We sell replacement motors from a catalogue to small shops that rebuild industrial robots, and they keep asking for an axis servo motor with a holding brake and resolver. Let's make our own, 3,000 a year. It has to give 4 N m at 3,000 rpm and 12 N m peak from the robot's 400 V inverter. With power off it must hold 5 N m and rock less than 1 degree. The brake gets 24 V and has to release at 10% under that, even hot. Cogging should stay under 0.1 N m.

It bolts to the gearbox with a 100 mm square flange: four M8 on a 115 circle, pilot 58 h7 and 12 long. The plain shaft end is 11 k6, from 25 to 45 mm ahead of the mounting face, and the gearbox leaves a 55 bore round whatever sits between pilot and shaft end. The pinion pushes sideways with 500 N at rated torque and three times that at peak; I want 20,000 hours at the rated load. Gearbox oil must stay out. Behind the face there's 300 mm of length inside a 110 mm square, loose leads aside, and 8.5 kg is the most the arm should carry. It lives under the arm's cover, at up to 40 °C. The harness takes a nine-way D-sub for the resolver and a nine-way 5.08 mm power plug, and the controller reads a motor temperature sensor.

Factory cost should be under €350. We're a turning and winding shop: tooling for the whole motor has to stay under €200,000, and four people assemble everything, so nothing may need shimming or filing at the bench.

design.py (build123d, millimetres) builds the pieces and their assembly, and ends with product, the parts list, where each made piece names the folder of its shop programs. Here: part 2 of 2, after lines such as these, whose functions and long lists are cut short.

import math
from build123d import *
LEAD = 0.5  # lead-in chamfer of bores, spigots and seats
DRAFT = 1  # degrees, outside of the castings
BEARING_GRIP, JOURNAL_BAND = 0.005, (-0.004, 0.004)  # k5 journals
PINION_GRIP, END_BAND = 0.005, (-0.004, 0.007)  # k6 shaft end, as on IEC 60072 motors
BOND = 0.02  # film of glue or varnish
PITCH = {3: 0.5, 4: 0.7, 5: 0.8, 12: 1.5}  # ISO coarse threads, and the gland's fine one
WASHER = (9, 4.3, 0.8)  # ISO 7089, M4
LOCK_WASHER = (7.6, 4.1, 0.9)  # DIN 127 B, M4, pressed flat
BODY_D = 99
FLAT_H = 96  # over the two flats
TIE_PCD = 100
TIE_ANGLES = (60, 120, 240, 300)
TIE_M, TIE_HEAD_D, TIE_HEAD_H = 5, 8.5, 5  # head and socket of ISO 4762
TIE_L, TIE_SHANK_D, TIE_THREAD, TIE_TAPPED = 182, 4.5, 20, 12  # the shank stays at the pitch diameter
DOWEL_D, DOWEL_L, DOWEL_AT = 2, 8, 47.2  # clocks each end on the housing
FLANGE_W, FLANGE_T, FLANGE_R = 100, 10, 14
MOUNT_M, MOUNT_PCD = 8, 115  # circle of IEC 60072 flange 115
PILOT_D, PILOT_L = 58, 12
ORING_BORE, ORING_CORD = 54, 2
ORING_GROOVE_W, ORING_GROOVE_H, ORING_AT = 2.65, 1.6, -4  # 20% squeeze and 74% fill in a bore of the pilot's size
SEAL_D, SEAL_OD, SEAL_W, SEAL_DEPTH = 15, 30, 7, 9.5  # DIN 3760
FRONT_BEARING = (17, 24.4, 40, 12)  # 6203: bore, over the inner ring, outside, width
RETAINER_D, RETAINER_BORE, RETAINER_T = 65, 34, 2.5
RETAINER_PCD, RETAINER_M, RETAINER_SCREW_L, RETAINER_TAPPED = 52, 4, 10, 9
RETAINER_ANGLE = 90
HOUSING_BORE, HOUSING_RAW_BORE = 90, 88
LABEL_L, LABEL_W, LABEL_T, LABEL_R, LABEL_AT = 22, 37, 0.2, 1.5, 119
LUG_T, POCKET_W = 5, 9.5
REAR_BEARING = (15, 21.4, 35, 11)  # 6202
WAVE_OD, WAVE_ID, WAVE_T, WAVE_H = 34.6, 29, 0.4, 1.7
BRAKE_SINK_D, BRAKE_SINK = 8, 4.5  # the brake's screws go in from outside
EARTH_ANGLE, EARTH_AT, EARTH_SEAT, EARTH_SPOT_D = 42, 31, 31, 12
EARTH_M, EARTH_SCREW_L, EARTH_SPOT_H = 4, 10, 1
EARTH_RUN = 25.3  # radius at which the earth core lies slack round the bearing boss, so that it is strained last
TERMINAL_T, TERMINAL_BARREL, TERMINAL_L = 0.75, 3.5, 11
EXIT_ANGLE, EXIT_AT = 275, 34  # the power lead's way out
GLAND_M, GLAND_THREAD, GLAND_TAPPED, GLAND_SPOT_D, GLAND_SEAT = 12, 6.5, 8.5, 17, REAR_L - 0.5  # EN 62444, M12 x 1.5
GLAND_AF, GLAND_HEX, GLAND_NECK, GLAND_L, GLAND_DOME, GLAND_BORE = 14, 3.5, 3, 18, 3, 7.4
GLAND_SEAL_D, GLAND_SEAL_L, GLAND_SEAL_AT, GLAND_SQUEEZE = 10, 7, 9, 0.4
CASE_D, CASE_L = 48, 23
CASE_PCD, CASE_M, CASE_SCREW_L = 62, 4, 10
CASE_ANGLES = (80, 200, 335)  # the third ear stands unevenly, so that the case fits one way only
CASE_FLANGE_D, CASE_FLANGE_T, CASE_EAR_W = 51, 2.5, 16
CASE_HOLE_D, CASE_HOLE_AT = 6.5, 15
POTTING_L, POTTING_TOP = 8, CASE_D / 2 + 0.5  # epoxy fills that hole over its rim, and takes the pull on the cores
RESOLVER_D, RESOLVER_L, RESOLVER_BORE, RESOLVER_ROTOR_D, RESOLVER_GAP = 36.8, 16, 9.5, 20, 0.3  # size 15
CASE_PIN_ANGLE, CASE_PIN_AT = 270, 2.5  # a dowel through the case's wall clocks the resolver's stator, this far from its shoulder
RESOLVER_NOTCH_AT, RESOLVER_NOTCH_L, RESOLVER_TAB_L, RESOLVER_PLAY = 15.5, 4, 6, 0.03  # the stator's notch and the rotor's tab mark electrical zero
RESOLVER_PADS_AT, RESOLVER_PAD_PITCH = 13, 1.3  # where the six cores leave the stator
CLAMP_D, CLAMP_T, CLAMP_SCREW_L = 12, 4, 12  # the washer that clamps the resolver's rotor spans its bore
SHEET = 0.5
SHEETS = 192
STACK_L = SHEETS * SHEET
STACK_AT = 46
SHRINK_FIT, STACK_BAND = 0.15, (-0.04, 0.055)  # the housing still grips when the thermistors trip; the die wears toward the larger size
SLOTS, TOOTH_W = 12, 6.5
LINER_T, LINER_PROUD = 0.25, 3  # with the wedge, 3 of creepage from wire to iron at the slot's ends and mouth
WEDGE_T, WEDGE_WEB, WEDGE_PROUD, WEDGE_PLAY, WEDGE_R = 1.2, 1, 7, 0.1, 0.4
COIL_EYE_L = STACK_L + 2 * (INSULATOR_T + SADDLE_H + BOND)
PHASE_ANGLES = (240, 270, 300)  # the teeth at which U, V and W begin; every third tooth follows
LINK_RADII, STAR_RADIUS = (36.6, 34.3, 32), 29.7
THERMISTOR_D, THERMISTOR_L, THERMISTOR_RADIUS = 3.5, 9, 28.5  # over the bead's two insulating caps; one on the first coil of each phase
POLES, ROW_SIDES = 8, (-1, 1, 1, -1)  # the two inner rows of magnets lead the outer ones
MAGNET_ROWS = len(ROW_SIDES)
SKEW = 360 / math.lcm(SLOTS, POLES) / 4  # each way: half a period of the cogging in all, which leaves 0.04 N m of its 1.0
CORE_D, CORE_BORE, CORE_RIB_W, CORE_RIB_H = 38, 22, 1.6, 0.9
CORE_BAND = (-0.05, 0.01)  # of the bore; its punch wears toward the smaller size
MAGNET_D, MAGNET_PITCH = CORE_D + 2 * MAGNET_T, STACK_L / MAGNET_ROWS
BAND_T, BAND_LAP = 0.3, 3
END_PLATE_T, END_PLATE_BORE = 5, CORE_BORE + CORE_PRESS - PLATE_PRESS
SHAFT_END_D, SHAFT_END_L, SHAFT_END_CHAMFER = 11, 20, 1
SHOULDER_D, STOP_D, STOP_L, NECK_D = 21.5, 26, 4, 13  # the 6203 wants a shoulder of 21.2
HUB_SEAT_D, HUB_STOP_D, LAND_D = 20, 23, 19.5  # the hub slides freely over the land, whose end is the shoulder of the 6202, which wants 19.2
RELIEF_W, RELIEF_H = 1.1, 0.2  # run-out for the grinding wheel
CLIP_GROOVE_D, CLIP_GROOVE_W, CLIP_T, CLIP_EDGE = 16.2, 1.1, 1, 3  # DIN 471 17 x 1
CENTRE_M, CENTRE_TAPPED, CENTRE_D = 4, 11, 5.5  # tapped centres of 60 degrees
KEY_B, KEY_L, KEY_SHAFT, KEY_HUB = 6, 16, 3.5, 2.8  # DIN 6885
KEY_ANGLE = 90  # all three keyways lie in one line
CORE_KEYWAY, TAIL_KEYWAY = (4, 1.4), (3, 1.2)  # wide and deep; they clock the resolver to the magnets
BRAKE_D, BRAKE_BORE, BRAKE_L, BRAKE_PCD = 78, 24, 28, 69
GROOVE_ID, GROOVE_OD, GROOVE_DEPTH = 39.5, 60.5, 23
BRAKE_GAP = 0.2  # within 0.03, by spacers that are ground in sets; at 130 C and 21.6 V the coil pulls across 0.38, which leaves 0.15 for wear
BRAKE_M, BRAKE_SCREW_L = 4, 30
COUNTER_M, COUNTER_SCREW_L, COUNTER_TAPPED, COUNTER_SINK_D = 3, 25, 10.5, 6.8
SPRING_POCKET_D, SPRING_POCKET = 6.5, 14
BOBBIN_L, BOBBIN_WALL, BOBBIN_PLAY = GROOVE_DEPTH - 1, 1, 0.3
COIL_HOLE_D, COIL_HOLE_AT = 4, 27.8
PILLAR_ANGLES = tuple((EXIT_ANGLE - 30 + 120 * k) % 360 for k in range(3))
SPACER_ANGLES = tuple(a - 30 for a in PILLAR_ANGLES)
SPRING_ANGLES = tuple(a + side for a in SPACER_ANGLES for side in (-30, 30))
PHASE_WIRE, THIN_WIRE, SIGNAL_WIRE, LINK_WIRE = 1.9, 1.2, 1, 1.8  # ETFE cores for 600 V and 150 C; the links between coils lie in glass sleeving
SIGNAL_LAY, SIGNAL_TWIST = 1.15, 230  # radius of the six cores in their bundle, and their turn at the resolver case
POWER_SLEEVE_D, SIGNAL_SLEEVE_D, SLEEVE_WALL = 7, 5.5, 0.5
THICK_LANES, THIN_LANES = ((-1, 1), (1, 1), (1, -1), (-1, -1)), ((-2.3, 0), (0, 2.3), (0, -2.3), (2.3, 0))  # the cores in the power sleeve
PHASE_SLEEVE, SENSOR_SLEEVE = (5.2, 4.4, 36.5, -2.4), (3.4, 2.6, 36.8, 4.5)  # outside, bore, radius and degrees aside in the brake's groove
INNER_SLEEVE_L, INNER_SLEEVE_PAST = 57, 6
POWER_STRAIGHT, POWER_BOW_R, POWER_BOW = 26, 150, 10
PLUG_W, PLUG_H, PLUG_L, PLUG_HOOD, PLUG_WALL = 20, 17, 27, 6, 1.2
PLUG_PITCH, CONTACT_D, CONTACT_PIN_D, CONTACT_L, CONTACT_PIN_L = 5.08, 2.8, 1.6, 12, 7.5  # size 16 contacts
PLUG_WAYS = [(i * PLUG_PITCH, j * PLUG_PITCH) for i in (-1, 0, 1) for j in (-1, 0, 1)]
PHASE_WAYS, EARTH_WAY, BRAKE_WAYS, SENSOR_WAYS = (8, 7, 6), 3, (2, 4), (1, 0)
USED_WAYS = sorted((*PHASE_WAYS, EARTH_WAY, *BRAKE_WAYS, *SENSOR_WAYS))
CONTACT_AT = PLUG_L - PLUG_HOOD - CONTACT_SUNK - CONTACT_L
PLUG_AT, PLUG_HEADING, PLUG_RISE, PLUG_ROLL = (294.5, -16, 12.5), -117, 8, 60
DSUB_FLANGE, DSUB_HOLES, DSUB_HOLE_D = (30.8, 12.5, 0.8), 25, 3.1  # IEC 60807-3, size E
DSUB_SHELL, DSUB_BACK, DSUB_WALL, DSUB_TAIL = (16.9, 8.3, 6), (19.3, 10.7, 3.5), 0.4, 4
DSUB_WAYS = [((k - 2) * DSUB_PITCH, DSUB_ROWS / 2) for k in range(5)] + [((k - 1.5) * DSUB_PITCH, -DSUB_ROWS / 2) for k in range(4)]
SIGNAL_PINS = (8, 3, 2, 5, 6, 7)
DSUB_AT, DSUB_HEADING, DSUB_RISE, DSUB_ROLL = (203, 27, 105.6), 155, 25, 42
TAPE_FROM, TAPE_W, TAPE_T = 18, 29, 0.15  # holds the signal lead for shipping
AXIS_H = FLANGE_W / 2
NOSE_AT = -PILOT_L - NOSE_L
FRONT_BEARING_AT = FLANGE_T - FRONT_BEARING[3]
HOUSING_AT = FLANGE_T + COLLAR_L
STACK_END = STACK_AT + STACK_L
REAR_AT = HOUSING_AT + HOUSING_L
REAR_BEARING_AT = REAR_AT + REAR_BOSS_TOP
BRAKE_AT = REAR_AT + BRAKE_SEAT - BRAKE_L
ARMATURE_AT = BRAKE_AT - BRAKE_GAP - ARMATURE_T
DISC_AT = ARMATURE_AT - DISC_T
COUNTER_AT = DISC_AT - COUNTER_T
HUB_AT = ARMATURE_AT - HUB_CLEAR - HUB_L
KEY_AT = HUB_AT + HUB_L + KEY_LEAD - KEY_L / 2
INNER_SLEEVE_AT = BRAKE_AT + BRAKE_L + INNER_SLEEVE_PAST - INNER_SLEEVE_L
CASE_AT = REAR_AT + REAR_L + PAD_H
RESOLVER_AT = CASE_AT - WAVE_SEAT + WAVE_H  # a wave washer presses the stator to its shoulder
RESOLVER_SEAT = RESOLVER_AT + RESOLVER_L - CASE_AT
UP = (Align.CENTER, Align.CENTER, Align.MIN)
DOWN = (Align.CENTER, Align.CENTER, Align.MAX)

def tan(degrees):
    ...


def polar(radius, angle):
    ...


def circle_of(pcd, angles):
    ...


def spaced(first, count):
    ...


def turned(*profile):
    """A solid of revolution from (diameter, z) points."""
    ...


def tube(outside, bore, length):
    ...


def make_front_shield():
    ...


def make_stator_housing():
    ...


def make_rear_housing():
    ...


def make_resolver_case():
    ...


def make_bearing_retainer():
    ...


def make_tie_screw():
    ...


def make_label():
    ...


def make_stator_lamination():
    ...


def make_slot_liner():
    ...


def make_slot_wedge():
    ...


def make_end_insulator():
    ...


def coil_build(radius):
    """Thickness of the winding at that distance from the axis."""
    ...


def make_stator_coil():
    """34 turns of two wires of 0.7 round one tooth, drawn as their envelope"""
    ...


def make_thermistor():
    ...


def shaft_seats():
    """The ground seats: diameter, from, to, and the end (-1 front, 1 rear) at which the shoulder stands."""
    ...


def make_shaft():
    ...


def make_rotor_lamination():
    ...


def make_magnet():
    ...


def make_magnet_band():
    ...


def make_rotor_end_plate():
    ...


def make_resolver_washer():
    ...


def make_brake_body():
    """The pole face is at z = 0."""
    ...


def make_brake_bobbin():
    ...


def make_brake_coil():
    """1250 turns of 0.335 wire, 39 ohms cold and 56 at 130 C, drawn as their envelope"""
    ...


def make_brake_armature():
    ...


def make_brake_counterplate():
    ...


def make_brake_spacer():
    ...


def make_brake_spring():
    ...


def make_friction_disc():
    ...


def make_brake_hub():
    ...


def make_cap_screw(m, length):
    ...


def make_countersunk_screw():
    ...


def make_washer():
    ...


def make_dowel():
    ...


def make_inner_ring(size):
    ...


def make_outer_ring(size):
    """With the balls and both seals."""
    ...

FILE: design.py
def make_lip_seal():
    """The air side is at z = 0."""
    r, h, w = SEAL_D / 2, (SEAL_OD - SEAL_D) / 2, SEAL_W
    ring = [(0.93, 0), (1, 0.1), (1, 0.9), (0.93, 1), (0.76, 1), (0.72, 0.95), (0.72, 0.28)]
    lip = [(0.3, 0.28), (0.25, 0.42), (0.3, 0.56), (0.3, 0.76), (0.36, 0.8), (0.36, 0.88), (0.3, 0.95), (0.23, 0.95), (0, 0.72), (0.205, 0.28), (0.22, 0)]
    with BuildPart() as seal:
        with BuildSketch(Plane.XZ):
            Polygon(*[(r + a * h, b * w) for a, b in ring], *[(r + a * w, b * w) for a, b in lip], align=None)
            with Locations((r + 0.34 * w, 0.66 * w)):
                Circle(0.07 * w)  # garter spring
        revolve(axis=Axis.Z)
    return seal.part


def make_o_ring():
    with BuildPart() as ring:
        Torus((ORING_BORE + ORING_CORD) / 2, ORING_CORD / 2)
    return ring.part


def make_wave_washer():
    wave = (WAVE_H - WAVE_T) / 2
    rim = lambda d: Edge.make_spline([(*polar(d / 2, a), wave + wave * math.cos(math.radians(3 * a))) for a in spaced(0, 36)], periodic=True)
    with BuildPart() as washer:
        extrude(Face.make_surface_from_curves(rim(WAVE_ID), rim(WAVE_OD)), amount=WAVE_T, dir=(0, 0, 1))
    return washer.part


def make_circlip():
    inner, lug, back, hole, wide, gap = CLIP_GROOVE_D / 2, 3.8, 2.3, 1.7, 3.4, 3.3  # DIN 471
    across = (gap + wide) / 2
    with BuildPart() as clip:
        with BuildSketch():
            with Locations((0, 0.2 * back)):
                Circle(inner + 0.8 * back)
            with Locations((-across, -0.6 * inner), (across, -0.6 * inner)):
                Rectangle(wide, inner + lug, align=(Align.CENTER, Align.MAX))
            Circle(inner + lug, mode=Mode.INTERSECT)
            Circle(inner, mode=Mode.SUBTRACT)
            Rectangle(gap, inner + 2 * lug, align=(Align.CENTER, Align.MAX), mode=Mode.SUBTRACT)
            down = math.sqrt((inner + lug - hole) ** 2 - across**2)
            with Locations((-across, -down), (across, -down)):
                Circle(hole / 2, mode=Mode.SUBTRACT)
        extrude(amount=CLIP_T)
    return clip.part


def make_key():
    with BuildPart() as key:
        with BuildSketch():
            SlotOverall(KEY_L, KEY_B)
        extrude(amount=KEY_B)
        chamfer(key.faces().sort_by(Axis.Z)[0].edges() + key.faces().sort_by(Axis.Z)[-1].edges(), 0.3)
    return key.part


def make_resolver_stator():
    with BuildPart() as stator:
        add(tube(RESOLVER_D - 2 * BOND, RESOLVER_ROTOR_D + 2 * RESOLVER_GAP, RESOLVER_L))
        chamfer(stator.edges().filter_by(GeomType.CIRCLE), 0.3)
        with Locations((0, 0, RESOLVER_L)):
            with PolarLocations(RESOLVER_NOTCH_AT, 1, CASE_PIN_ANGLE):
                Box(DOWEL_L, DOWEL_D + RESOLVER_PLAY, RESOLVER_NOTCH_L, align=(Align.MIN, Align.CENTER, Align.MAX), mode=Mode.SUBTRACT)
    return stator.part


def make_resolver_rotor():
    with BuildPart() as rotor:
        add(tube(RESOLVER_ROTOR_D, RESOLVER_BORE, RESOLVER_L))
        with Locations((0, 0, RESOLVER_L / 2 - 1)):  # between the signal winding and the rotary transformer
            add(tube(RESOLVER_ROTOR_D, NECK_D, 2), mode=Mode.SUBTRACT)
        with Locations((0, 0, RESOLVER_L)):
            with PolarLocations(RESOLVER_BORE / 2, 1, KEY_ANGLE):
                Box(2 * (TAIL_KEYWAY[1] - RELIEF_H), TAIL_KEYWAY[0] - RESOLVER_PLAY, RESOLVER_TAB_L, align=DOWN)
    return rotor.part


def make_gland():
    """Stands on z = 0; body and cap nut are drawn as one, with the nut tight"""
    nut = GLAND_HEX + GLAND_NECK
    with BuildPart() as gland:
        add(turned((0, -GLAND_THREAD), (GLAND_M - 2 * LEAD, -GLAND_THREAD), (GLAND_M, LEAD - GLAND_THREAD), (GLAND_M, nut), (GLAND_AF - LEAD, nut), (GLAND_AF - LEAD, GLAND_L), (0, GLAND_L)))
        fillet(gland.edges().sort_by(Axis.Z)[-1], GLAND_DOME - LEAD)
        for start, end in ((0, GLAND_HEX), (nut, GLAND_L - GLAND_DOME)):
            with BuildSketch(Plane.XY.offset(start)):
                RegularPolygon(GLAND_AF / 2, 6, major_radius=False, rotation=30)
            extrude(amount=end - start)
        Hole(GLAND_BORE / 2)
        with Locations((0, 0, GLAND_SEAL_AT)):
            Cylinder(GLAND_SEAL_D / 2, GLAND_SEAL_L, align=UP, mode=Mode.SUBTRACT)
    return gland.part


def make_gland_seal():
    return tube(GLAND_SEAL_D, POWER_SLEEVE_D - 2 * GLAND_SQUEEZE, GLAND_SEAL_L)


def make_potting():
    with BuildPart() as potting:
        Cylinder(CASE_HOLE_D / 2 - BOND, POTTING_L, align=UP)
        with PolarLocations(SIGNAL_LAY, len(SIGNAL_PINS), SIGNAL_TWIST):
            Hole(SIGNAL_WIRE / 2)
    return potting.part


def make_lock_washer():
    with BuildPart() as washer:
        add(tube(*LOCK_WASHER))
        with Locations((LOCK_WASHER[0] / 2, 0, LOCK_WASHER[2] / 2)):
            Box(LOCK_WASHER[1], 0.3, LOCK_WASHER[1], rotation=(30, 0, 0), mode=Mode.SUBTRACT)
    return washer.part


def make_earth_terminal():
    with BuildPart() as terminal:
        with BuildSketch():
            Circle(4)
            Rectangle(7, 2.8, align=(Align.MIN, Align.CENTER))
            Circle(WASHER[1] / 2, mode=Mode.SUBTRACT)
        extrude(amount=TERMINAL_T)
        with BuildSketch(Plane.YZ.offset(TERMINAL_L)):
            with Locations((0, TERMINAL_BARREL / 2)):
                Circle(TERMINAL_BARREL / 2)
                Circle(TERMINAL_BARREL / 2 - TERMINAL_T, mode=Mode.SUBTRACT)
        extrude(amount=-4.8)
    return terminal.part


# ---------------------------------------------------------------- plugs, sleeves and tape


def make_power_plug():
    """The wires enter at z = 0."""
    with BuildPart() as plug:
        with BuildSketch():
            RectangleRounded(PLUG_W, PLUG_H, 1)
        extrude(amount=PLUG_L)
        with BuildSketch(Plane.XY.offset(PLUG_L)):  # the hood, with a latch cut free in each end wall
            Rectangle(PLUG_W - 2 * PLUG_WALL, PLUG_H - 2 * PLUG_WALL)
            with GridLocations(1, PLUG_H / 2 - 1, 1, 2):
                Rectangle(PLUG_W, 2)
        extrude(amount=-PLUG_HOOD, mode=Mode.SUBTRACT)
        with Locations((0, 0, PLUG_L - 2)):
            with GridLocations(PLUG_W, 1, 2, 1):  # barbs
                Box(2, PLUG_H / 2 - 3, 2, align=UP)
        with Locations((PLUG_W / 2 - 3, -PLUG_H / 2, 0)):  # keying ear
            Box(6, 5, 2.5, align=UP)
        with Locations(*PLUG_WAYS):
            Hole(CONTACT_D / 2)
    return plug.part


def make_power_contact():
    with BuildPart() as contact:
        Cylinder(CONTACT_D / 2, CONTACT_L, align=UP)
        Cylinder(CONTACT_PIN_D / 2, CONTACT_L + CONTACT_PIN_L, align=UP)
        fillet(contact.edges().sort_by(Axis.Z)[-1], CONTACT_PIN_D / 3)
    return contact.part


def d_shape(size, less=0.0):
    with BuildSketch() as shape:
        Trapezoid(size[0] - 2 * less + 0.8, size[1] - 2 * less, 80, rotation=180)
        fillet(shape.vertices(), 2.5 - less)
    return shape.sketch


def make_signal_plug_shell():
    """The flange stands on z = 0 and the plug points to +z."""
    with BuildPart() as shell:
        with BuildSketch():
            RectangleRounded(*DSUB_FLANGE[:2], 1)
            with GridLocations(DSUB_HOLES, 1, 2, 1):
                Circle(DSUB_HOLE_D / 2, mode=Mode.SUBTRACT)
        extrude(amount=DSUB_FLANGE[2])
        extrude(d_shape(DSUB_SHELL), amount=DSUB_FLANGE[2] + DSUB_SHELL[2], dir=(0, 0, 1))
        extrude(d_shape(DSUB_BACK), amount=DSUB_BACK[2], dir=(0, 0, -1))
        extrude(d_shape(DSUB_SHELL, DSUB_WALL), amount=DSUB_SHELL[0], both=True, mode=Mode.SUBTRACT)
    return shell.part


def make_signal_plug_insert():
    face = DSUB_FLANGE[2] + DSUB_SHELL[2]
    with BuildPart() as insert:
        with BuildSketch(Plane.XY.offset(-DSUB_BACK[2] - DSUB_TAIL)):
            add(d_shape(DSUB_SHELL, DSUB_WALL))
        extrude(amount=face + DSUB_BACK[2] + DSUB_TAIL, dir=(0, 0, 1))
        with BuildSketch(Plane.XY.offset(-DSUB_FLANGE[2])):  # the cores fan out in the hood
            add(d_shape(DSUB_SHELL, 2 * DSUB_WALL))
        extrude(amount=DSUB_BACK[2] + DSUB_TAIL, dir=(0, 0, -1), mode=Mode.SUBTRACT)
        with Locations(*[(x, y, face) for x, y in DSUB_WAYS]):
            Hole(0.6, DSUB_SHELL[2])
    return insert.part


def on_axis(x, angle=0, radius=0, flip=False):
    """A place in the motor: at station x, turned about the axis, and that far out from it; flip points the piece forward."""
    return Location(Plane((x, 0, AXIS_H), (0, 1, 0), (1, 0, 0))) * Rot(0, 0, angle) * Pos(radius, 0, 0) * Rot(180 * flip, 0, 0)


def lying(at, heading, rise, roll):
    """The place of a plug that hangs on its lead."""
    return Pos(*at) * Rot(0, 0, heading) * Rot(0, -rise, 0) * Rot(roll, 0, 0) * Location(Plane((0, 0, 0), (0, 1, 0), (1, 0, 0)))


def spot(x, radius, angle):
    y, z = polar(radius, angle)
    return Vector(x, y, AXIS_H + z)


PLUG_PLACE = lying(PLUG_AT, PLUG_HEADING, PLUG_RISE, PLUG_ROLL)
DSUB_PLACE = lying(DSUB_AT, DSUB_HEADING, DSUB_RISE, DSUB_ROLL)
EXIT = spot(REAR_AT + GLAND_SEAT - GLAND_THREAD, EXIT_AT, EXIT_ANGLE)
# The signal lead lies in the far screw pocket: where it enters and leaves the tape, and the sleeve's two ends
TAPED_FROM = Vector(REAR_AT + TAPE_FROM, 25, 98.5)
TAPED_TO = Vector(REAR_AT + TAPE_FROM + TAPE_W, 22.8, 92.4)
SLEEVE_AT_PLUG, SLEEVE_CLEAR, SLEEVE_TAIL = Vector(212, 25, 99.5), Vector(250.5, 19.6, 91.4), 15


def power_path():
    with BuildLine() as path:
        straight = Line(EXIT, EXIT + (POWER_STRAIGHT, 0, 0))
        forward, aside = polar(POWER_BOW_R, POWER_BOW)[::-1]
        TangentArc(straight @ 1, straight @ 1 + (forward, aside - POWER_BOW_R, 0), tangent=(1, 0, 0))
    return path.wire()


def signal_path():
    way = (TAPED_TO - TAPED_FROM).normalized()
    with BuildLine() as path:
        TangentArc(TAPED_FROM, SLEEVE_AT_PLUG, tangent=-way)
        Line(TAPED_FROM, TAPED_TO)
        bend = TangentArc(TAPED_TO, SLEEVE_CLEAR, tangent=way)
        Line(SLEEVE_CLEAR, SLEEVE_CLEAR + (bend % 1) * SLEEVE_TAIL)
    return path.wire()


def make_power_sleeve():
    """Shrunk on, so that its hot-melt lining fills the room between the cores and holds each of them."""
    path = power_path()
    with BuildPart() as sleeve:
        with BuildSketch(Plane(path @ 0, (0, 1, 0), path % 0)):
            Circle(POWER_SLEEVE_D / 2)
            for lanes, d in ((THICK_LANES, PHASE_WIRE), (THIN_LANES, THIN_WIRE)):
                with Locations(*lanes):
                    Circle(d / 2, mode=Mode.SUBTRACT)
        sweep(path=path)
    return sleeve.part


def make_signal_sleeve():
    path = signal_path()
    with BuildPart() as sleeve:
        with BuildSketch(Plane(path @ 0, z_dir=path % 0)):
            Circle(SIGNAL_SLEEVE_D / 2)
            Circle(SIGNAL_SLEEVE_D / 2 - SLEEVE_WALL, mode=Mode.SUBTRACT)
        sweep(path=path)
    return sleeve.part


def make_inner_sleeve(size):
    return tube(*size[:2], INNER_SLEEVE_L)


def tape_section(z, lead, lift):
    """The tape's run across the rear housing: up the far side, over the lead, across the flat and the near pocket, and down."""
    shrink = z * tan(DRAFT)
    r, top = BODY_D / 2 - shrink + lift, FLAT_H / 2 - shrink + lift
    x, y = polar(TIE_PCD / 2, TIE_ANGLES[0])
    wall = x - POCKET_W / 2 - (z - LUG_T) * tan(DRAFT)
    edge = math.degrees(math.asin((y - POCKET_W / 2 - (z - LUG_T) * tan(DRAFT)) / (BODY_D / 2 - shrink)))
    over = [Vector(lead.Y, lead.Z - AXIS_H) + Vector(*polar(SIGNAL_SLEEVE_D / 2 + 0.15 + lift, a)) for a in (35, 60, 85)]
    brim = Vector(wall + lift, max(top, over[-1].Y - 1), z)
    arc = lambda a, b: Edge.make_three_point_arc(*(Vector(*polar(r, t), z) for t in (a, (a + b) / 2, b)))
    over = [p + Vector(0, 0, z) for p in over]
    run = [Vector(*polar(r, edge), z), over[0]], [over[-1], brim, Vector(wall / 4, top, z), Vector(-wall - lift / 2, top, z), Vector(*polar(r, 180 - edge), z)]
    lines = [Edge.make_line(a, b) for points in run for a, b in zip(points, points[1:])]
    return [arc(0, edge), lines[0], Edge.make_three_point_arc(*over), *lines[1:], arc(180 - edge, 184)]


def make_tape():
    with BuildPart() as tape:
        faces = []
        for z, lead in ((TAPE_FROM, TAPED_FROM), (TAPE_FROM + TAPE_W, TAPED_TO)):
            inner, outer = tape_section(z, lead, BOND), tape_section(z, lead, BOND + TAPE_T)
            ends = [Edge.make_line(inner[0] @ 0, outer[0] @ 0), Edge.make_line(inner[-1] @ 1, outer[-1] @ 1)]
            faces.append(Face(Wire([*inner, ends[1], *outer[::-1], ends[0]])))
        loft(faces, ruled=True)
    return tape.part


# ---------------------------------------------------------------- wiring

COIL_END = (STACK_AT + STACK_END + COIL_EYE_L) / 2
REARWARD = Vector(1, 0, 0)


def around(angle):
    """The way round the axis, at that angle."""
    return Vector(0, *polar(1, angle + 90))


def cable(d, colour, *stations):
    return {"d": d, "finish": colour, "through": [["stator", tuple(p), tuple(way.normalized())] for p, way in stations]}


def coil_link(start, end, radius):
    """Sleeved winding wire from one tooth's end turn, over those between, to another's."""
    way, crown = math.copysign(1, end - start), COIL_END + coil_build(radius)
    rise = math.degrees(7 / radius) * way
    air = [(spot(crown + 2, radius, a), around(a) * way) for a in (start + rise, (start + end) / 2, end - rise)]
    return cable(LINK_WIRE, "#e8e0c8 plastic", (spot(crown, radius, start), around(start) * way), *air, (spot(crown, radius, end), around(end) * way))


def in_sleeve(path, across, above, count):
    """Stations of one core in its sleeve."""
    stations = []
    for k in range(count):
        point, way = path @ (k / (count - 1)), path % (k / (count - 1))
        side = Vector(0, 0, 1).cross(way).normalized()
        stations.append((point + side * across + way.cross(side) * above, way))
    return stations


def on_plug(place, x, y, z, way=1):
    return (place * Pos(x, y, z)).position, place.z_axis.direction * way


def power_core(d, colour, inside, lane, way):
    """From inside the motor, through its lane in the gland and sleeve, to a contact of the power plug."""
    return cable(d, colour, *inside, *in_sleeve(power_path(), *lane, 4), on_plug(PLUG_PLACE, *PLUG_WAYS[way], 0), on_plug(PLUG_PLACE, *PLUG_WAYS[way], CONTACT_AT))


def inner_sleeve_place(size):
    return on_axis(INNER_SLEEVE_AT, EXIT_ANGLE + size[3], size[2])


def past_brake(start, sleeve, lane):
    """From the rear end turns through a sleeve in the brake's groove."""
    return [(start, REARWARD), *[on_plug(inner_sleeve_place(sleeve), *lane, z) for z in (0, INNER_SLEEVE_L)]]


def thermistor_place(angle):
    return on_axis(COIL_END + coil_build(THERMISTOR_RADIUS) + BOND, angle, THERMISTOR_RADIUS) * Rot(0, -180 / SLOTS, 0)


def thermistor_link(start, end):
    return cable(THIN_WIRE, "#4a90c8 plastic", *[((thermistor_place(a) * Pos(0, side * THERMISTOR_L / 2, THERMISTOR_D / 2)).position, around(a)) for a, side in ((start, 1), (end, -1))])


def earth_run():
    """From its terminal round the bearing boss, behind the brake."""
    barrel = (EARTH_PLACE * Pos(TERMINAL_L, 0, TERMINAL_BARREL / 2)).position
    return [(barrel, TERMINAL_WAY), *[(spot(barrel.X, EARTH_RUN, a), -around(a)) for a in (0, -30, -55)]]


def signal_core(k, colour):
    across, above = polar(SIGNAL_LAY, 60 * k)
    run, up = in_sleeve(signal_path(), across, above, 9), Vector(0, 0, 1)
    lay = [polar(SIGNAL_LAY, SIGNAL_TWIST + 60 * j) for j in range(len(SIGNAL_PINS))]
    hole = Vector(CASE_AT + CASE_HOLE_AT, 0, AXIS_H) + Vector(*lay[k], 0)
    rank = sum(y < lay[k][1] for _, y in lay) - (len(lay) - 1) / 2
    pad = Vector(RESOLVER_AT + RESOLVER_L, rank * RESOLVER_PAD_PITCH, AXIS_H + RESOLVER_PADS_AT)
    return cable(SIGNAL_WIRE, colour, (pad, REARWARD), (hole + up * (POTTING_TOP - POTTING_L), up), (hole + up * POTTING_TOP, up), *run, on_plug(DSUB_PLACE, *DSUB_WAYS[SIGNAL_PINS[k]], -DSUB_FLANGE[2]))


def skewed_sheet(k):
    """The place of a rotor sheet: its tab in the keyway, and turned over in the inner rows."""
    over = ROW_SIDES[k * MAGNET_ROWS // SHEETS] > 0
    return on_axis(STACK_AT + (k + over) * SHEET, 2 * KEY_ANGLE + SKEW if over else -SKEW, flip=over)


EARTH_SPOT = spot(REAR_AT + EARTH_SEAT, EARTH_AT, EARTH_ANGLE)
TERMINAL_WAY = (spot(EARTH_SPOT.X, EARTH_RUN, 0) - EARTH_SPOT).normalized()
EARTH_PLACE = Location(Plane(EARTH_SPOT, TERMINAL_WAY, -REARWARD))
MAGNET_PLACES = [(STACK_AT + (k + 0.5) * MAGNET_PITCH, a) for k, side in enumerate(ROW_SIDES) for a in spaced(side * SKEW, POLES)]

if __name__ == "__main__":
    stator_lamination, rotor_lamination, slot_liner, coil, magnet = make_stator_lamination(), make_rotor_lamination(), make_slot_liner(), make_stator_coil(), make_magnet()
    insulator, end_plate, spacer, spring, dowel, contact = make_end_insulator(), make_rotor_end_plate(), make_brake_spacer(), make_brake_spring(), make_dowel(), make_power_contact()
    tie_screw, short_screw, brake_screw, counter_screw, washer = make_tie_screw(), make_cap_screw(CASE_M, CASE_SCREW_L), make_cap_screw(BRAKE_M, BRAKE_SCREW_L), make_countersunk_screw(), make_washer()
    wedge, thermistor, wave_washer = make_slot_wedge(), make_thermistor(), make_wave_washer()
    assembly = Compound(children=[
        on_axis(0) * make_front_shield(),  # Front shield-1
        on_axis(HOUSING_AT) * make_stator_housing(),  # Stator housing-1
        on_axis(REAR_AT) * make_rear_housing(),  # Rear housing-1
        on_axis(CASE_AT) * make_resolver_case(),  # Resolver case-1
        *[on_axis(REAR_AT + LUG_T, a, TIE_PCD / 2) * tie_screw for a in TIE_ANGLES],  # Tie screw
        *[on_axis(x - DOWEL_L / 2, 0, DOWEL_AT) * dowel for x in (HOUSING_AT, REAR_AT)],  # Dowel
        Pos(LABEL_AT, 0, AXIS_H + FLAT_H / 2) * make_label(),  # Label-1
        *[on_axis(STACK_AT + k * SHEET) * stator_lamination for k in range(SHEETS)],  # Stator lamination
        *[on_axis(STACK_AT - LINER_PROUD, a) * slot_liner for a in spaced(180 / SLOTS, SLOTS)],  # Slot liner
        on_axis(STACK_AT, 180, flip=True) * insulator,  # End insulator-1
        on_axis(STACK_END) * insulator,  # End insulator-2
        *[on_axis(STACK_AT + STACK_L / 2, a) * coil for a in spaced(0, SLOTS)],  # Stator coil
        *[on_axis(STACK_AT - WEDGE_PROUD, a) * wedge for a in spaced(180 / SLOTS, SLOTS)],  # Slot wedge
        *[thermistor_place(a) * thermistor for a in PHASE_ANGLES],  # Thermistor
        inner_sleeve_place(PHASE_SLEEVE) * make_inner_sleeve(PHASE_SLEEVE),  # Phase sleeve-1
        inner_sleeve_place(SENSOR_SLEEVE) * make_inner_sleeve(SENSOR_SLEEVE),  # Thermistor sleeve-1
        on_axis(0) * make_shaft(),  # Shaft-1
        *[skewed_sheet(k) * rotor_lamination for k in range(SHEETS)],  # Rotor lamination
        *[on_axis(x, a) * magnet for x, a in MAGNET_PLACES],  # Magnet
        on_axis(STACK_AT - END_PLATE_T) * end_plate,  # Rotor end plate-1
        on_axis(STACK_END) * end_plate,  # Rotor end plate-2
        on_axis(STACK_AT - BAND_LAP) * make_magnet_band(),  # Magnet band-1
        on_axis(FRONT_BEARING_AT) * make_inner_ring(FRONT_BEARING),  # Front bearing inner ring-1
        on_axis(FRONT_BEARING_AT) * make_outer_ring(FRONT_BEARING),  # Front bearing outer ring-1
        on_axis(FLANGE_T) * make_bearing_retainer(),  # Bearing retainer-1
        *[on_axis(FLANGE_T + RETAINER_T, a, RETAINER_PCD / 2) * short_screw for a in spaced(RETAINER_ANGLE, 3)],  # Retainer screw
        on_axis(FRONT_BEARING_AT - CLIP_T) * make_circlip(),  # Circlip-1
        on_axis(NOSE_AT + SEAL_DEPTH, flip=True) * make_lip_seal(),  # Lip seal-1
        on_axis(ORING_AT) * make_o_ring(),  # O-ring-1
        on_axis(REAR_BEARING_AT) * make_inner_ring(REAR_BEARING),  # Rear bearing inner ring-1
        on_axis(REAR_BEARING_AT) * make_outer_ring(REAR_BEARING),  # Rear bearing outer ring-1
        on_axis(REAR_BEARING_AT + REAR_BEARING[3]) * wave_washer,  # Wave washer-1

        on_axis(KEY_AT, KEY_ANGLE, HUB_SEAT_D / 2 - KEY_SHAFT) * Rot(0, 90, 0) * make_key(),  # Key-1
        on_axis(HUB_AT, KEY_ANGLE) * make_brake_hub(),  # Brake hub-1
        on_axis(DISC_AT, KEY_ANGLE + 45) * make_friction_disc(),  # Friction disc-1
        on_axis(BRAKE_AT) * make_brake_body(),  # Brake body-1
        on_axis(BRAKE_AT + GROOVE_DEPTH - BOBBIN_L, EXIT_ANGLE) * make_brake_bobbin(),  # Brake bobbin-1
        on_axis(BRAKE_AT + GROOVE_DEPTH - BOBBIN_L + BOBBIN_WALL) * make_brake_coil(),  # Brake coil-1
        on_axis(ARMATURE_AT) * make_brake_armature(),  # Brake armature-1
        on_axis(COUNTER_AT) * make_brake_counterplate(),  # Brake counterplate-1
        *[on_axis(BRAKE_AT - BRAKE_GAP, a, BRAKE_PCD / 2) * spring for a in SPRING_ANGLES],  # Brake spring
        *[on_axis(DISC_AT, a, BRAKE_PCD / 2) * spacer for a in SPACER_ANGLES],  # Brake spacer
        *[on_axis(COUNTER_AT, a, BRAKE_PCD / 2, flip=True) * counter_screw for a in SPACER_ANGLES],  # Counterplate screw
        *[on_axis(CASE_AT - BRAKE_SINK, a, BRAKE_PCD / 2) * brake_screw for a in PILLAR_ANGLES],  # Brake screw
        on_axis(RESOLVER_AT) * make_resolver_rotor(),  # Resolver rotor-1
        on_axis(RESOLVER_AT) * make_resolver_stator(),  # Resolver stator-1
        on_axis(CASE_AT + RESOLVER_SEAT - CASE_PIN_AT, CASE_PIN_ANGLE, CASE_D / 2) * Rot(0, -90, 0) * dowel,  # Dowel-3
        on_axis(RESOLVER_AT - WAVE_H) * wave_washer,  # Wave washer-2
        on_axis(RESOLVER_AT + RESOLVER_L) * make_resolver_washer(),  # Resolver washer-1
        on_axis(RESOLVER_AT + RESOLVER_L + CLAMP_T) * make_cap_screw(CENTRE_M, CLAMP_SCREW_L),  # Resolver screw-1
        *[on_axis(CASE_AT + CASE_FLANGE_T, a, CASE_PCD / 2) * washer for a in CASE_ANGLES],  # Case washer
        *[on_axis(CASE_AT + CASE_FLANGE_T + WASHER[2], a, CASE_PCD / 2) * short_screw for a in CASE_ANGLES],  # Case screw
        EARTH_PLACE * make_earth_terminal(),  # Earth terminal-1
        EARTH_PLACE * Pos(0, 0, TERMINAL_T) * make_lock_washer(),  # Earth washer-1
        EARTH_PLACE * Pos(0, 0, TERMINAL_T + LOCK_WASHER[2]) * make_cap_screw(EARTH_M, EARTH_SCREW_L),  # Earth screw-1
        on_axis(REAR_AT + GLAND_SEAT, EXIT_ANGLE, EXIT_AT) * make_gland(),  # Cable gland-1
        on_axis(REAR_AT + GLAND_SEAT + GLAND_SEAL_AT, EXIT_ANGLE, EXIT_AT) * make_gland_seal(),  # Gland seal-1
        Pos(CASE_AT + CASE_HOLE_AT, 0, AXIS_H + POTTING_TOP - POTTING_L) * make_potting(),  # Signal potting-1
        Pos() * make_power_sleeve(),  # Power sleeve-1
        Pos() * make_signal_sleeve(),  # Signal sleeve-1
        PLUG_PLACE * make_power_plug(),  # Power plug-1
        *[PLUG_PLACE * Pos(*PLUG_WAYS[k], CONTACT_AT) * contact for k in USED_WAYS],  # Power contact
        DSUB_PLACE * make_signal_plug_shell(),  # Signal plug shell-1
        DSUB_PLACE * make_signal_plug_insert(),  # Signal plug insert-1
        on_axis(REAR_AT) * make_tape(),  # Tape-1
    ])

    def made(name, material, finish, **more):
        return name, {"folder": name.lower().replace(" ", "_"), "material": material, "finish": finish, **more}

    def bought(name, what, material, finish, grams, **more):
        return name, {"bought": what, "material": material, "finish": finish, "grams": grams, **more}

    def standard(name, what, finish="blackened steel"):
        return name, {"bought": what, "finish": finish}

    def copies(name, count):
        return [f"{name}-{k + 1}" for k in range(count)]

    def put(names, way, travel, **more):
        return {"put": [names] if isinstance(names, str) else names, "from": tuple(way), "travel": travel, **more}

    def group(name, *steps):
        return {"group": name, "steps": list(steps)}

    def first(name):
        return {"put": [name]}

    def laid(names, how):
        return {"put": [names] if isinstance(names, str) else names, "in_place": how}

    def thread(male, d, start, end, at=(0, 0)):
        return {"male": male, "d": d, "pitch": PITCH[d], "from": [*at, start], "to": [*at, end]}

    def fit(d, z, size):
        return {"at": [0, -d / 2, z], "size": size}

    def seat_fit(seat, band):
        d, start, end, _ = shaft_seats()[seat]
        return fit(d, (start + end) / 2, band)

    def outward(angle):
        return 0, *polar(1, angle)

    FRONT, REAR, ABOVE = (-1, 0, 0), (1, 0, 0), (0, 0, 1)
    stator_sheets, rotor_sheets = copies("Stator lamination", SHEETS), copies("Rotor lamination", SHEETS)
    liners, coils, magnets, contacts = copies("Slot liner", SLOTS), copies("Stator coil", SLOTS), copies("Magnet", POLES * MAGNET_ROWS), copies("Power contact", len(USED_WAYS))
    wedges, thermistors = copies("Slot wedge", SLOTS), copies("Thermistor", len(PHASE_ANGLES))
    RESOLVER = "brushless resolver size 15, one pole pair, 7 V 10 kHz, ratio 0.5, with keyed rotor and notched stator"
    GLAND = "cable gland M12 x 1.5 with strain relief, nickel-plated brass, silicone seal, clamps 3.5 to 7"
    DSUB = "D-sub socket DE-9, crimp contacts, 5 A"
    POWER_PLUG = "rectangular plug 9-way, pitch 5.08, keyed and latching, 600 V 13 A, with size 16 crimp pins"

    product = {
        "name": "Robot axis servo motor",
        "yearly": 3000,
        "part_of": "industrial robot arm",
        "stands": False,
        "mounted": ["Front shield-1"],
        "pieces": dict([
            made("Front shield", "aluminium A356", "cast aluminium", threads=[thread(False, TIE_M, HOUSING_AT, HOUSING_AT - TIE_TAPPED, at) for at in circle_of(TIE_PCD, TIE_ANGLES)]),
            made("Stator housing", "aluminium 6063-T6", "aluminium"),
            made("Rear housing", "aluminium A356", "cast aluminium"),
            made("Resolver case", "aluminium A356", "aluminium"),
            made("Tie screw", "bolt steel 23MnB4", "blackened steel", threads=[thread(True, TIE_M, -TIE_L, TIE_THREAD - TIE_L)]),  # longer than any M5 from stock
            made("Label", "PET", "white plastic"),
            made("Stator lamination", "electrical steel M400-50A", "steel"),
            made("Slot liner", "PET", "white plastic", flexible=True),
            made("Slot wedge", "PBT-GF30 V0", "#e8e0c8 plastic"),
            made("End insulator", "PBT-GF30 V0", "#e8e0c8 plastic"),
            made("Shaft", "alloy steel 42CrMo4", "bright steel"),
            made("Rotor lamination", "electrical steel M400-50A", "steel"),
            made("Rotor end plate", "aluminium 6061-T6", "aluminium"),
            made("Resolver washer", "free-cutting steel 11SMnPb30", "zinc steel"),
            made("Bearing retainer", "mild steel S235", "zinc steel"),
            made("Brake hub", "alloy steel 42CrMo4", "blackened steel"),
            made("Friction disc", "bakelite", "#4a3626 plastic"),  # resin-bonded friction lining, 0.35 or more up to 150 C
            made("Brake body", "free-cutting steel 11SMnPb30", "zinc steel"),
            made("Brake bobbin", "PBT-GF30 V0", "#e8e0c8 plastic"),
            made("Brake armature", "mild steel S235", "blackened steel"),
            made("Brake counterplate", "mild steel S235", "blackened steel"),
            made("Brake spring", "spring steel", "steel"),
            made("Brake spacer", "stainless steel 303", "stainless steel"),  # non-magnetic, or it would bridge the air gap
            bought("Stator coil", "enamelled copper winding wire 0.7, class H, 16 m", "copper", "copper", 55),
            bought("Brake coil", "enamelled copper winding wire 0.335, class H, 199 m, for a 24 V 15 W coil", "copper", "copper", 157),
            bought("Thermistor", "PTC thermistor 130 C, DIN 44082, one bead of a triple set, in two shrunk PTFE caps for reinforced insulation, tested at 4 kV", "ceramic", "#2a56b0 plastic", 0.3),
            bought("Magnet", "NdFeB arc magnet N38SH, R19 x 3.2 x 23.5, 39 degrees", "neodymium", "nickel", 7.8),
            bought("Magnet band", "glass banding tape 0.1 in epoxy, three layers", "glass fibre", "#303028 plastic", 9),
            standard("Front bearing inner ring", "BEARING 6203", "bright steel"),
            standard("Front bearing outer ring", "BEARING 6203", "bright steel"),
            standard("Rear bearing inner ring", "BEARING 6202", "bright steel"),
            standard("Rear bearing outer ring", "BEARING 6202", "bright steel"),
            standard("Retainer screw", f"ISO4762 M{RETAINER_M}x{RETAINER_SCREW_L}"),
            standard("Counterplate screw", f"ISO10642 M{COUNTER_M}x{COUNTER_SCREW_L}"),
            standard("Brake screw", f"ISO4762 M{BRAKE_M}x{BRAKE_SCREW_L}"),
            standard("Resolver screw", f"ISO4762 M{CENTRE_M}x{CLAMP_SCREW_L}"),
            standard("Case screw", f"ISO4762 M{CASE_M}x{CASE_SCREW_L}"),
            standard("Earth screw", f"ISO4762 M{EARTH_M}x{EARTH_SCREW_L}", "zinc steel"),
            standard("Case washer", f"ISO7089 M{CASE_M}", "zinc steel"),
            standard("Dowel", f"ISO2338 {DOWEL_D}x{DOWEL_L}", "bright steel"),
            standard("O-ring", f"ORING {ORING_BORE}x{ORING_CORD}", "black rubber"),
            bought("Circlip", "shaft circlip DIN 471 17 x 1, groove 16.2 x 1.1", "spring steel", "blackened spring steel", 0.83),
            bought("Wave washer", "wave spring washer for bearing 6202, 34.6 x 29 x 0.4, free 3 high, 60 N at 1.7", "spring steel", "bright steel", 0.88, flexible=True),
            bought("Key", "parallel key DIN6885 A 6 x 6 x 16, steel C45", "steel C45", "bright steel", 4.1),
            bought("Lip seal", "rotary shaft seal 15 x 30 x 7, type A, FKM", "rubber FKM", "black rubber", 8),
            bought("Resolver stator", RESOLVER, "laminated steel and copper", "steel", 60),
            bought("Resolver rotor", RESOLVER, "laminated steel and copper", "copper", 22),
            bought("Earth terminal", "crimp ring terminal M4, bare, 0.5-1.5 mm2", "copper, tinned", "tin", 0.6),
            bought("Earth washer", "spring lock washer M4, DIN 127 B, 4.1 x 7.6 x 0.9", "zinc steel", "zinc steel", 0.19),
            bought("Cable gland", GLAND, "brass", "nickel", 12, threads=[thread(True, GLAND_M, 0, -GLAND_THREAD)]),
            bought("Gland seal", GLAND, "silicone", "black rubber", 0.4),
            bought("Phase sleeve", "silicone-coated glass sleeving, bore 4.4, wall 0.4, 4 kV, 200 C", "silicone", "#e8e0c8 plastic", 0.5, flexible=True),
            bought("Thermistor sleeve", "silicone-coated glass sleeving, bore 2.6, wall 0.4, 4 kV, 200 C", "silicone", "#e8e0c8 plastic", 0.3, flexible=True),
            bought("Signal potting", "two-part epoxy potting resin, black", "epoxy", "black plastic", 0.2),
            bought("Power sleeve", "heat-shrink sleeving 12/4 with high-temperature adhesive lining, polyolefin, 135 C", "polyolefin", "black rubber", 1.2, flexible=True),
            bought("Signal sleeve", "PVC sleeving, bore 4.5, wall 0.5, 105 C", "PVC", "black rubber", 0.6, flexible=True),
            bought("Power plug", POWER_PLUG, "PA6 V0", "black plastic", 8),
            bought("Power contact", POWER_PLUG, "brass", "gold", 0.6),
            bought("Signal plug shell", DSUB, "tinned steel", "chrome", 4.5),
            bought("Signal plug insert", DSUB, "PBT-GF30 V0", "black plastic", 3),
            bought("Tape", "adhesive polyester tape, yellow", "PET", "#cdbf3c plastic", 0.9, flexible=True),
        ]),
        "tolerances": {
            "Shaft": {"features": [seat_fit("end", END_BAND), seat_fit("front", JOURNAL_BAND), seat_fit("rear", JOURNAL_BAND)]},
            "Front shield": {"features": [fit(PILOT_D, (ORING_AT - PILOT_L) / 2, "h7")]},
            "Stator housing": {"features": [fit(HOUSING_BORE, STACK_END - HOUSING_AT - STACK_L / 2, "JS7")]},
            "Stator lamination": {"features": [fit(HOUSING_BORE + SHRINK_FIT, SHEET / 2, STACK_BAND)]},
            "Rotor lamination": {"features": [fit(CORE_BORE, SHEET / 2, CORE_BAND)]},
        },
        "bodies": {  # the friction disc turns with the rotor, but also floats 0.1 along its hub when the brake lifts
            "stator": ["Front shield-1"],
            "rotor": ["Shaft-1", *rotor_sheets, *magnets, *copies("Rotor end plate", 2), "Magnet band-1", "Front bearing inner ring-1", "Rear bearing inner ring-1", "Circlip-1", "Key-1", "Brake hub-1", "Friction disc-1", "Resolver rotor-1", "Resolver washer-1", "Resolver screw-1"],
            "armature": ["Brake armature-1"],
        },
        "joins": [  # all screws but the earth screw are also set in medium thread locker, which is not listed
            *[[a, b, "glue"] for sheets in (stator_sheets, rotor_sheets) for a, b in zip(sheets, sheets[1:])],  # the sheets' bonding varnish, baked under pressure
            *[[sheet, "Stator housing-1", "press"] for sheet in stator_sheets],  # the housing is shrunk on from 170 C
            *[[sheet, "Shaft-1", "press"] for sheet in rotor_sheets],
            ["End insulator-1", stator_sheets[0], "glue"], ["End insulator-2", stator_sheets[-1], "glue"],  # the wound stator is dipped in varnish and baked
            *[[liner, coil, "glue"] for liner, coil in zip(liners, coils)],
            *[[coil, end, "glue"] for coil in coils for end in copies("End insulator", 2)],
            *[[wedge, liner, "glue"] for wedge, liner in zip(wedges, liners)],
            *[[bead, coils[a * SLOTS // 360], "glue"] for bead, a in zip(thermistors, PHASE_ANGLES)],
            *[[plate, "Shaft-1", "press"] for plate in copies("Rotor end plate", 2)],
            *[[m, "Magnet band-1", "glue"] for m in magnets],  # the same epoxy also bonds them to the core's sheets, between the ribs
            *[["Magnet band-1", plate, "glue"] for plate in copies("Rotor end plate", 2)],
            ["Front bearing inner ring-1", "Shaft-1", "press"], ["Rear bearing inner ring-1", "Shaft-1", "press"],
            ["Brake hub-1", "Shaft-1", "press"], ["Circlip-1", "Shaft-1", "snap"],
            ["Lip seal-1", "Front shield-1", "press"],  # its rubber skin is oversize, and is drawn as it sits
            ["O-ring-1", "Front shield-1", "snap"],  # stretched over the pilot into its groove
            ["Dowel-1", "Stator housing-1", "press"], ["Dowel-2", "Stator housing-1", "press"], ["Dowel-3", "Resolver case-1", "press"],  # the holes are reamed 0.02 under the size drawn
            ["Brake bobbin-1", "Brake body-1", "glue"], ["Brake coil-1", "Brake bobbin-1", "glue"],
            ["Power sleeve-1", "Gland seal-1", "clamp"],
            ["Signal potting-1", "Resolver case-1", "glue"],
            ["Label-1", "Stator housing-1", "glue"], ["Tape-1", "Rear housing-1", "glue"], ["Signal sleeve-1", "Tape-1", "glue"],
        ],
        "joints": [  # the brake is no axis of the controller: its coil is switched on, and pulls the armature to its stop against the springs
            {"name": "brake", "type": "slide", "on": "stator", "moves": "armature", "at": [BRAKE_AT, 0, AXIS_H], "axis": REAR, "range": [0, BRAKE_GAP]},
            {"name": "shaft", "type": "hinge", "on": "stator", "moves": "rotor", "at": [0, 0, AXIS_H], "axis": REAR, "after": {"brake": BRAKE_GAP}},
        ],
        "stops": [
            {"joint": "brake", "at": 0, "between": ["Brake armature-1", "Friction disc-1"]},
            {"joint": "brake", "at": BRAKE_GAP, "between": ["Brake armature-1", "Brake body-1"]},
        ],
        "springs": [{"copy": name, "from": ["stator", tuple(spot(BRAKE_AT + SPRING_POCKET, BRAKE_PCD / 2, a))], "to": ["armature", tuple(spot(BRAKE_AT - BRAKE_GAP, BRAKE_PCD / 2, a))]} for name, a in zip(copies("Brake spring", 6), SPRING_ANGLES)],
        "drives": [
            {"joint": "shaft", "by": ["Stator coil-1", "Magnet-1"], "rated": 4, "peak": 12, "speed": 3000 * 6, "brake": True},
        ],
        # Supplies, all from the robot's controller, which also has the fuses and the stop circuit: it cuts the inverter and the brake's 24 V, and the springs hold the axis.
        #   Inverter on a 560 V DC link, 4.1 A rated and 13 A peak: power plug, three cores of 0.75 mm2, to the star-connected winding (0.98 N m/A hot)
        #   Protective earth: power plug, 0.75 mm2, to a terminal on its own screw in the rear housing
        #   Brake output 24 V DC 0.62 A, its 0 V earthed: power plug, two cores of 0.25 mm2, to the brake coil
        #   Thermistor input 2.5 V 1 mA: power plug, two cores of 0.25 mm2, in a sleeve of their own, to three PTCs in series on the end turns, one for each phase
        #   Resolver converter 7 V 10 kHz 50 mA: signal plug, three pairs of 0.14 mm2, for excitation, sine and cosine
        "cables": [
            *[coil_link(a - 90 * k, a - 90 * (k + 1), radius) for a, radius in zip(PHASE_ANGLES, LINK_RADII) for k in range(3)],
            *[coil_link(a - 270, PHASE_ANGLES[1] - 270, STAR_RADIUS) for a in PHASE_ANGLES[::2]],
            *[power_core(PHASE_WIRE, f"{colour} plastic", past_brake(spot(COIL_END + coil_build(LINK_RADII[0]), LINK_RADII[0], a + 2), PHASE_SLEEVE, polar(0.6 * PHASE_WIRE, turn)), lane, way)
              for a, colour, turn, lane, way in zip(PHASE_ANGLES, ("red", "white", "black"), (270, 30, 150), THICK_LANES, PHASE_WAYS)],
            power_core(PHASE_WIRE, "green plastic", earth_run(), THICK_LANES[3], EARTH_WAY),
            *[power_core(THIN_WIRE, "blue plastic", [(spot(x, COIL_HOLE_AT, EXIT_ANGLE + aside), REARWARD) for x in (BRAKE_AT + GROOVE_DEPTH - BOBBIN_WALL, BRAKE_AT + BRAKE_L)], lane, way) for aside, lane, way in zip((-1.5, 1.5), THIN_LANES, BRAKE_WAYS)],
            *[power_core(THIN_WIRE, "#4a90c8 plastic", past_brake((thermistor_place(a) * Pos(0, side * THERMISTOR_L / 4, THERMISTOR_D)).position, SENSOR_SLEEVE, (0, side * 0.55 * THIN_WIRE)), lane, way)
              for a, side, lane, way in zip(PHASE_ANGLES[::2], (-1, 1), THIN_LANES[2:], SENSOR_WAYS)],
            *[thermistor_link(a, b) for a, b in zip(PHASE_ANGLES, PHASE_ANGLES[1:])],
            *[signal_core(k, f"{colour} plastic") for k, colour in enumerate(("red", "orange", "yellow", "blue", "black", "white"))],
        ],
        "order": [
            group("stator pack",
                  first(stator_sheets[0]),
                  *[put(sheet, REAR, 5) for sheet in stator_sheets[1:]],
                  put(liners, REAR, STACK_L + 10),
                  put("End insulator-1", FRONT, 15), put("End insulator-2", REAR, 15),
                  laid(coils, "wound"),
                  put(wedges, REAR, STACK_L + 30), put(thermistors, REAR, 15)),
            group("wound housing", first("Stator housing-1"), put("@stator pack", FRONT, 150), put("Dowel-1", FRONT, 15), put("Dowel-2", REAR, 15)),
            group("magnet coil", first("Brake bobbin-1"), laid("Brake coil-1", "wound")),
            group("brake",  # the disc is centred on a mandrel before the springs grip it
                  first("Brake body-1"),
                  put("@magnet coil", FRONT, 30), put(copies("Brake spring", 6), FRONT, 25), put("Brake armature-1", FRONT, 15), put(copies("Brake spacer", 3), FRONT, 15),
                  put("Friction disc-1", FRONT, 15), put("Brake counterplate-1", FRONT, 15), put(copies("Counterplate screw", 3), FRONT, 35)),
            group("rotor core", first(rotor_sheets[0]), *[put(sheet, REAR, 5) for sheet in rotor_sheets[1:]]),  # stacked on a mandrel with a keyway
            group("rotor",
                  first("Shaft-1"),
                  put("Rotor end plate-2", FRONT, 215), put("@rotor core", FRONT, 210), put("Rotor end plate-1", FRONT, 100),
                  *[put(m, outward(a), 15) for m, (_, a) in zip(magnets, MAGNET_PLACES)],
                  laid("Magnet band-1", "wound"),
                  put("Key-1", outward(KEY_ANGLE), 15), put("Brake hub-1", REAR, 90),
                  put("@brake", REAR, 90),  # in the open and without force: it is turned until the disc finds the hub
                  put(["Rear bearing inner ring-1", "Rear bearing outer ring-1"], REAR, 45)),  # pressed by its inner ring, with the shaft's front shoulder on a hollow anvil; it keeps the brake on the hub
            group("rear end",  # a dab of grease keeps the wave washer in, and the earth core is led out through the gland's hole
                  first("Rear housing-1"), put("Wave washer-1", FRONT, 50),
                  put("Earth terminal-1", FRONT, 45), put("Earth washer-1", FRONT, 45), put("Earth screw-1", FRONT, 55)),
            group("resolver", first("Resolver case-1"), put("Dowel-3", outward(CASE_PIN_ANGLE), 15), put("Resolver stator-1", FRONT, 25), laid("Signal potting-1", "poured")),
            group("power plug", first("Power plug-1"), put(contacts, -PLUG_PLACE.z_axis.direction, 35)),  # each contact is crimped on its core first, and is drawn again to open the motor
            first("Front shield-1"),
            put(["Front bearing inner ring-1", "Front bearing outer ring-1"], REAR, 45),
            put("Bearing retainer-1", REAR, 35), put(copies("Retainer screw", 3), REAR, 40),
            put("@wound housing", REAR, 30),  # the press holds it down on the spigot against the magnets' pull
            put("@rotor", REAR, 255), put("Circlip-1", FRONT, 50),  # guided on its centres and pressed by the shaft's tail; a sleeve through the nose backs the front inner ring
            laid("Phase sleeve-1", "threaded"), laid("Thermistor sleeve-1", "threaded"),  # over the cores, which lie in the brake's groove
            put("@rear end", REAR, 85),  # it slides over bearing, spigot, dowel and brake in turn, while the cores' slack is drawn out through the gland's hole
            put(copies("Tie screw", 4), REAR, 250), put(copies("Brake screw", 3), REAR, 45),  # two guide rods in the brake's threads have lined it up with the pillars
            put(["Cable gland-1", "Gland seal-1"], REAR, 30), laid("Power sleeve-1", "threaded"),  # both from outside, over the cores: the sleeve is shrunk on, then the gland's nut drawn tight
            put("Resolver rotor-1", REAR, 25), put("Resolver washer-1", REAR, 15), put("Resolver screw-1", REAR, 25), put("Wave washer-2", REAR, 30),
            put("@resolver", REAR, 30), put(copies("Case washer", 3), REAR, 25), put(copies("Case screw", 3), REAR, 35),  # trimmed to zero, with the brake lifted and direct current in two phases, then clamped
            put("Lip seal-1", FRONT, 40), put("O-ring-1", FRONT, 50),
            laid("Signal sleeve-1", "threaded"),
            put("@power plug", ABOVE, 40), put(["Signal plug shell-1", "Signal plug insert-1"], ABOVE, 30),
            put("Label-1", ABOVE, 15), laid("Tape-1", "wound"),
        ],
        "show": [
            {"move": {"brake": BRAKE_GAP}, "seconds": 0.4},
            {"move": {"shaft": 1440}, "seconds": 2.4},
            {"move": {"shaft": -360}, "seconds": 2},
            {"move": {"shaft": 0}, "seconds": 0.8},
            {"move": {"brake": 0}, "seconds": 0.4},
        ],
        "spec": {
            "size": [None, FLANGE_W, None],
            "volts": 400,  # the inverter's mains; the winding needs about 200 V at rated speed, and the brake has its own 24 V
            "watts": 1245,  # at the shaft; about 120 W of losses leave through the housing and the flange
            "grams": 7000,
            "loads": [{"joint": "shaft", "newton_metres": 12}, {"on": "Shaft-1", "newtons": 500, "way": [0, 0, -1], "at": [NOSE_AT - SHAFT_END_L / 2, 0, AXIS_H]}],
            "mates": [["Front shield-1", f"PCD {MOUNT_PCD}"]],
        },
    }
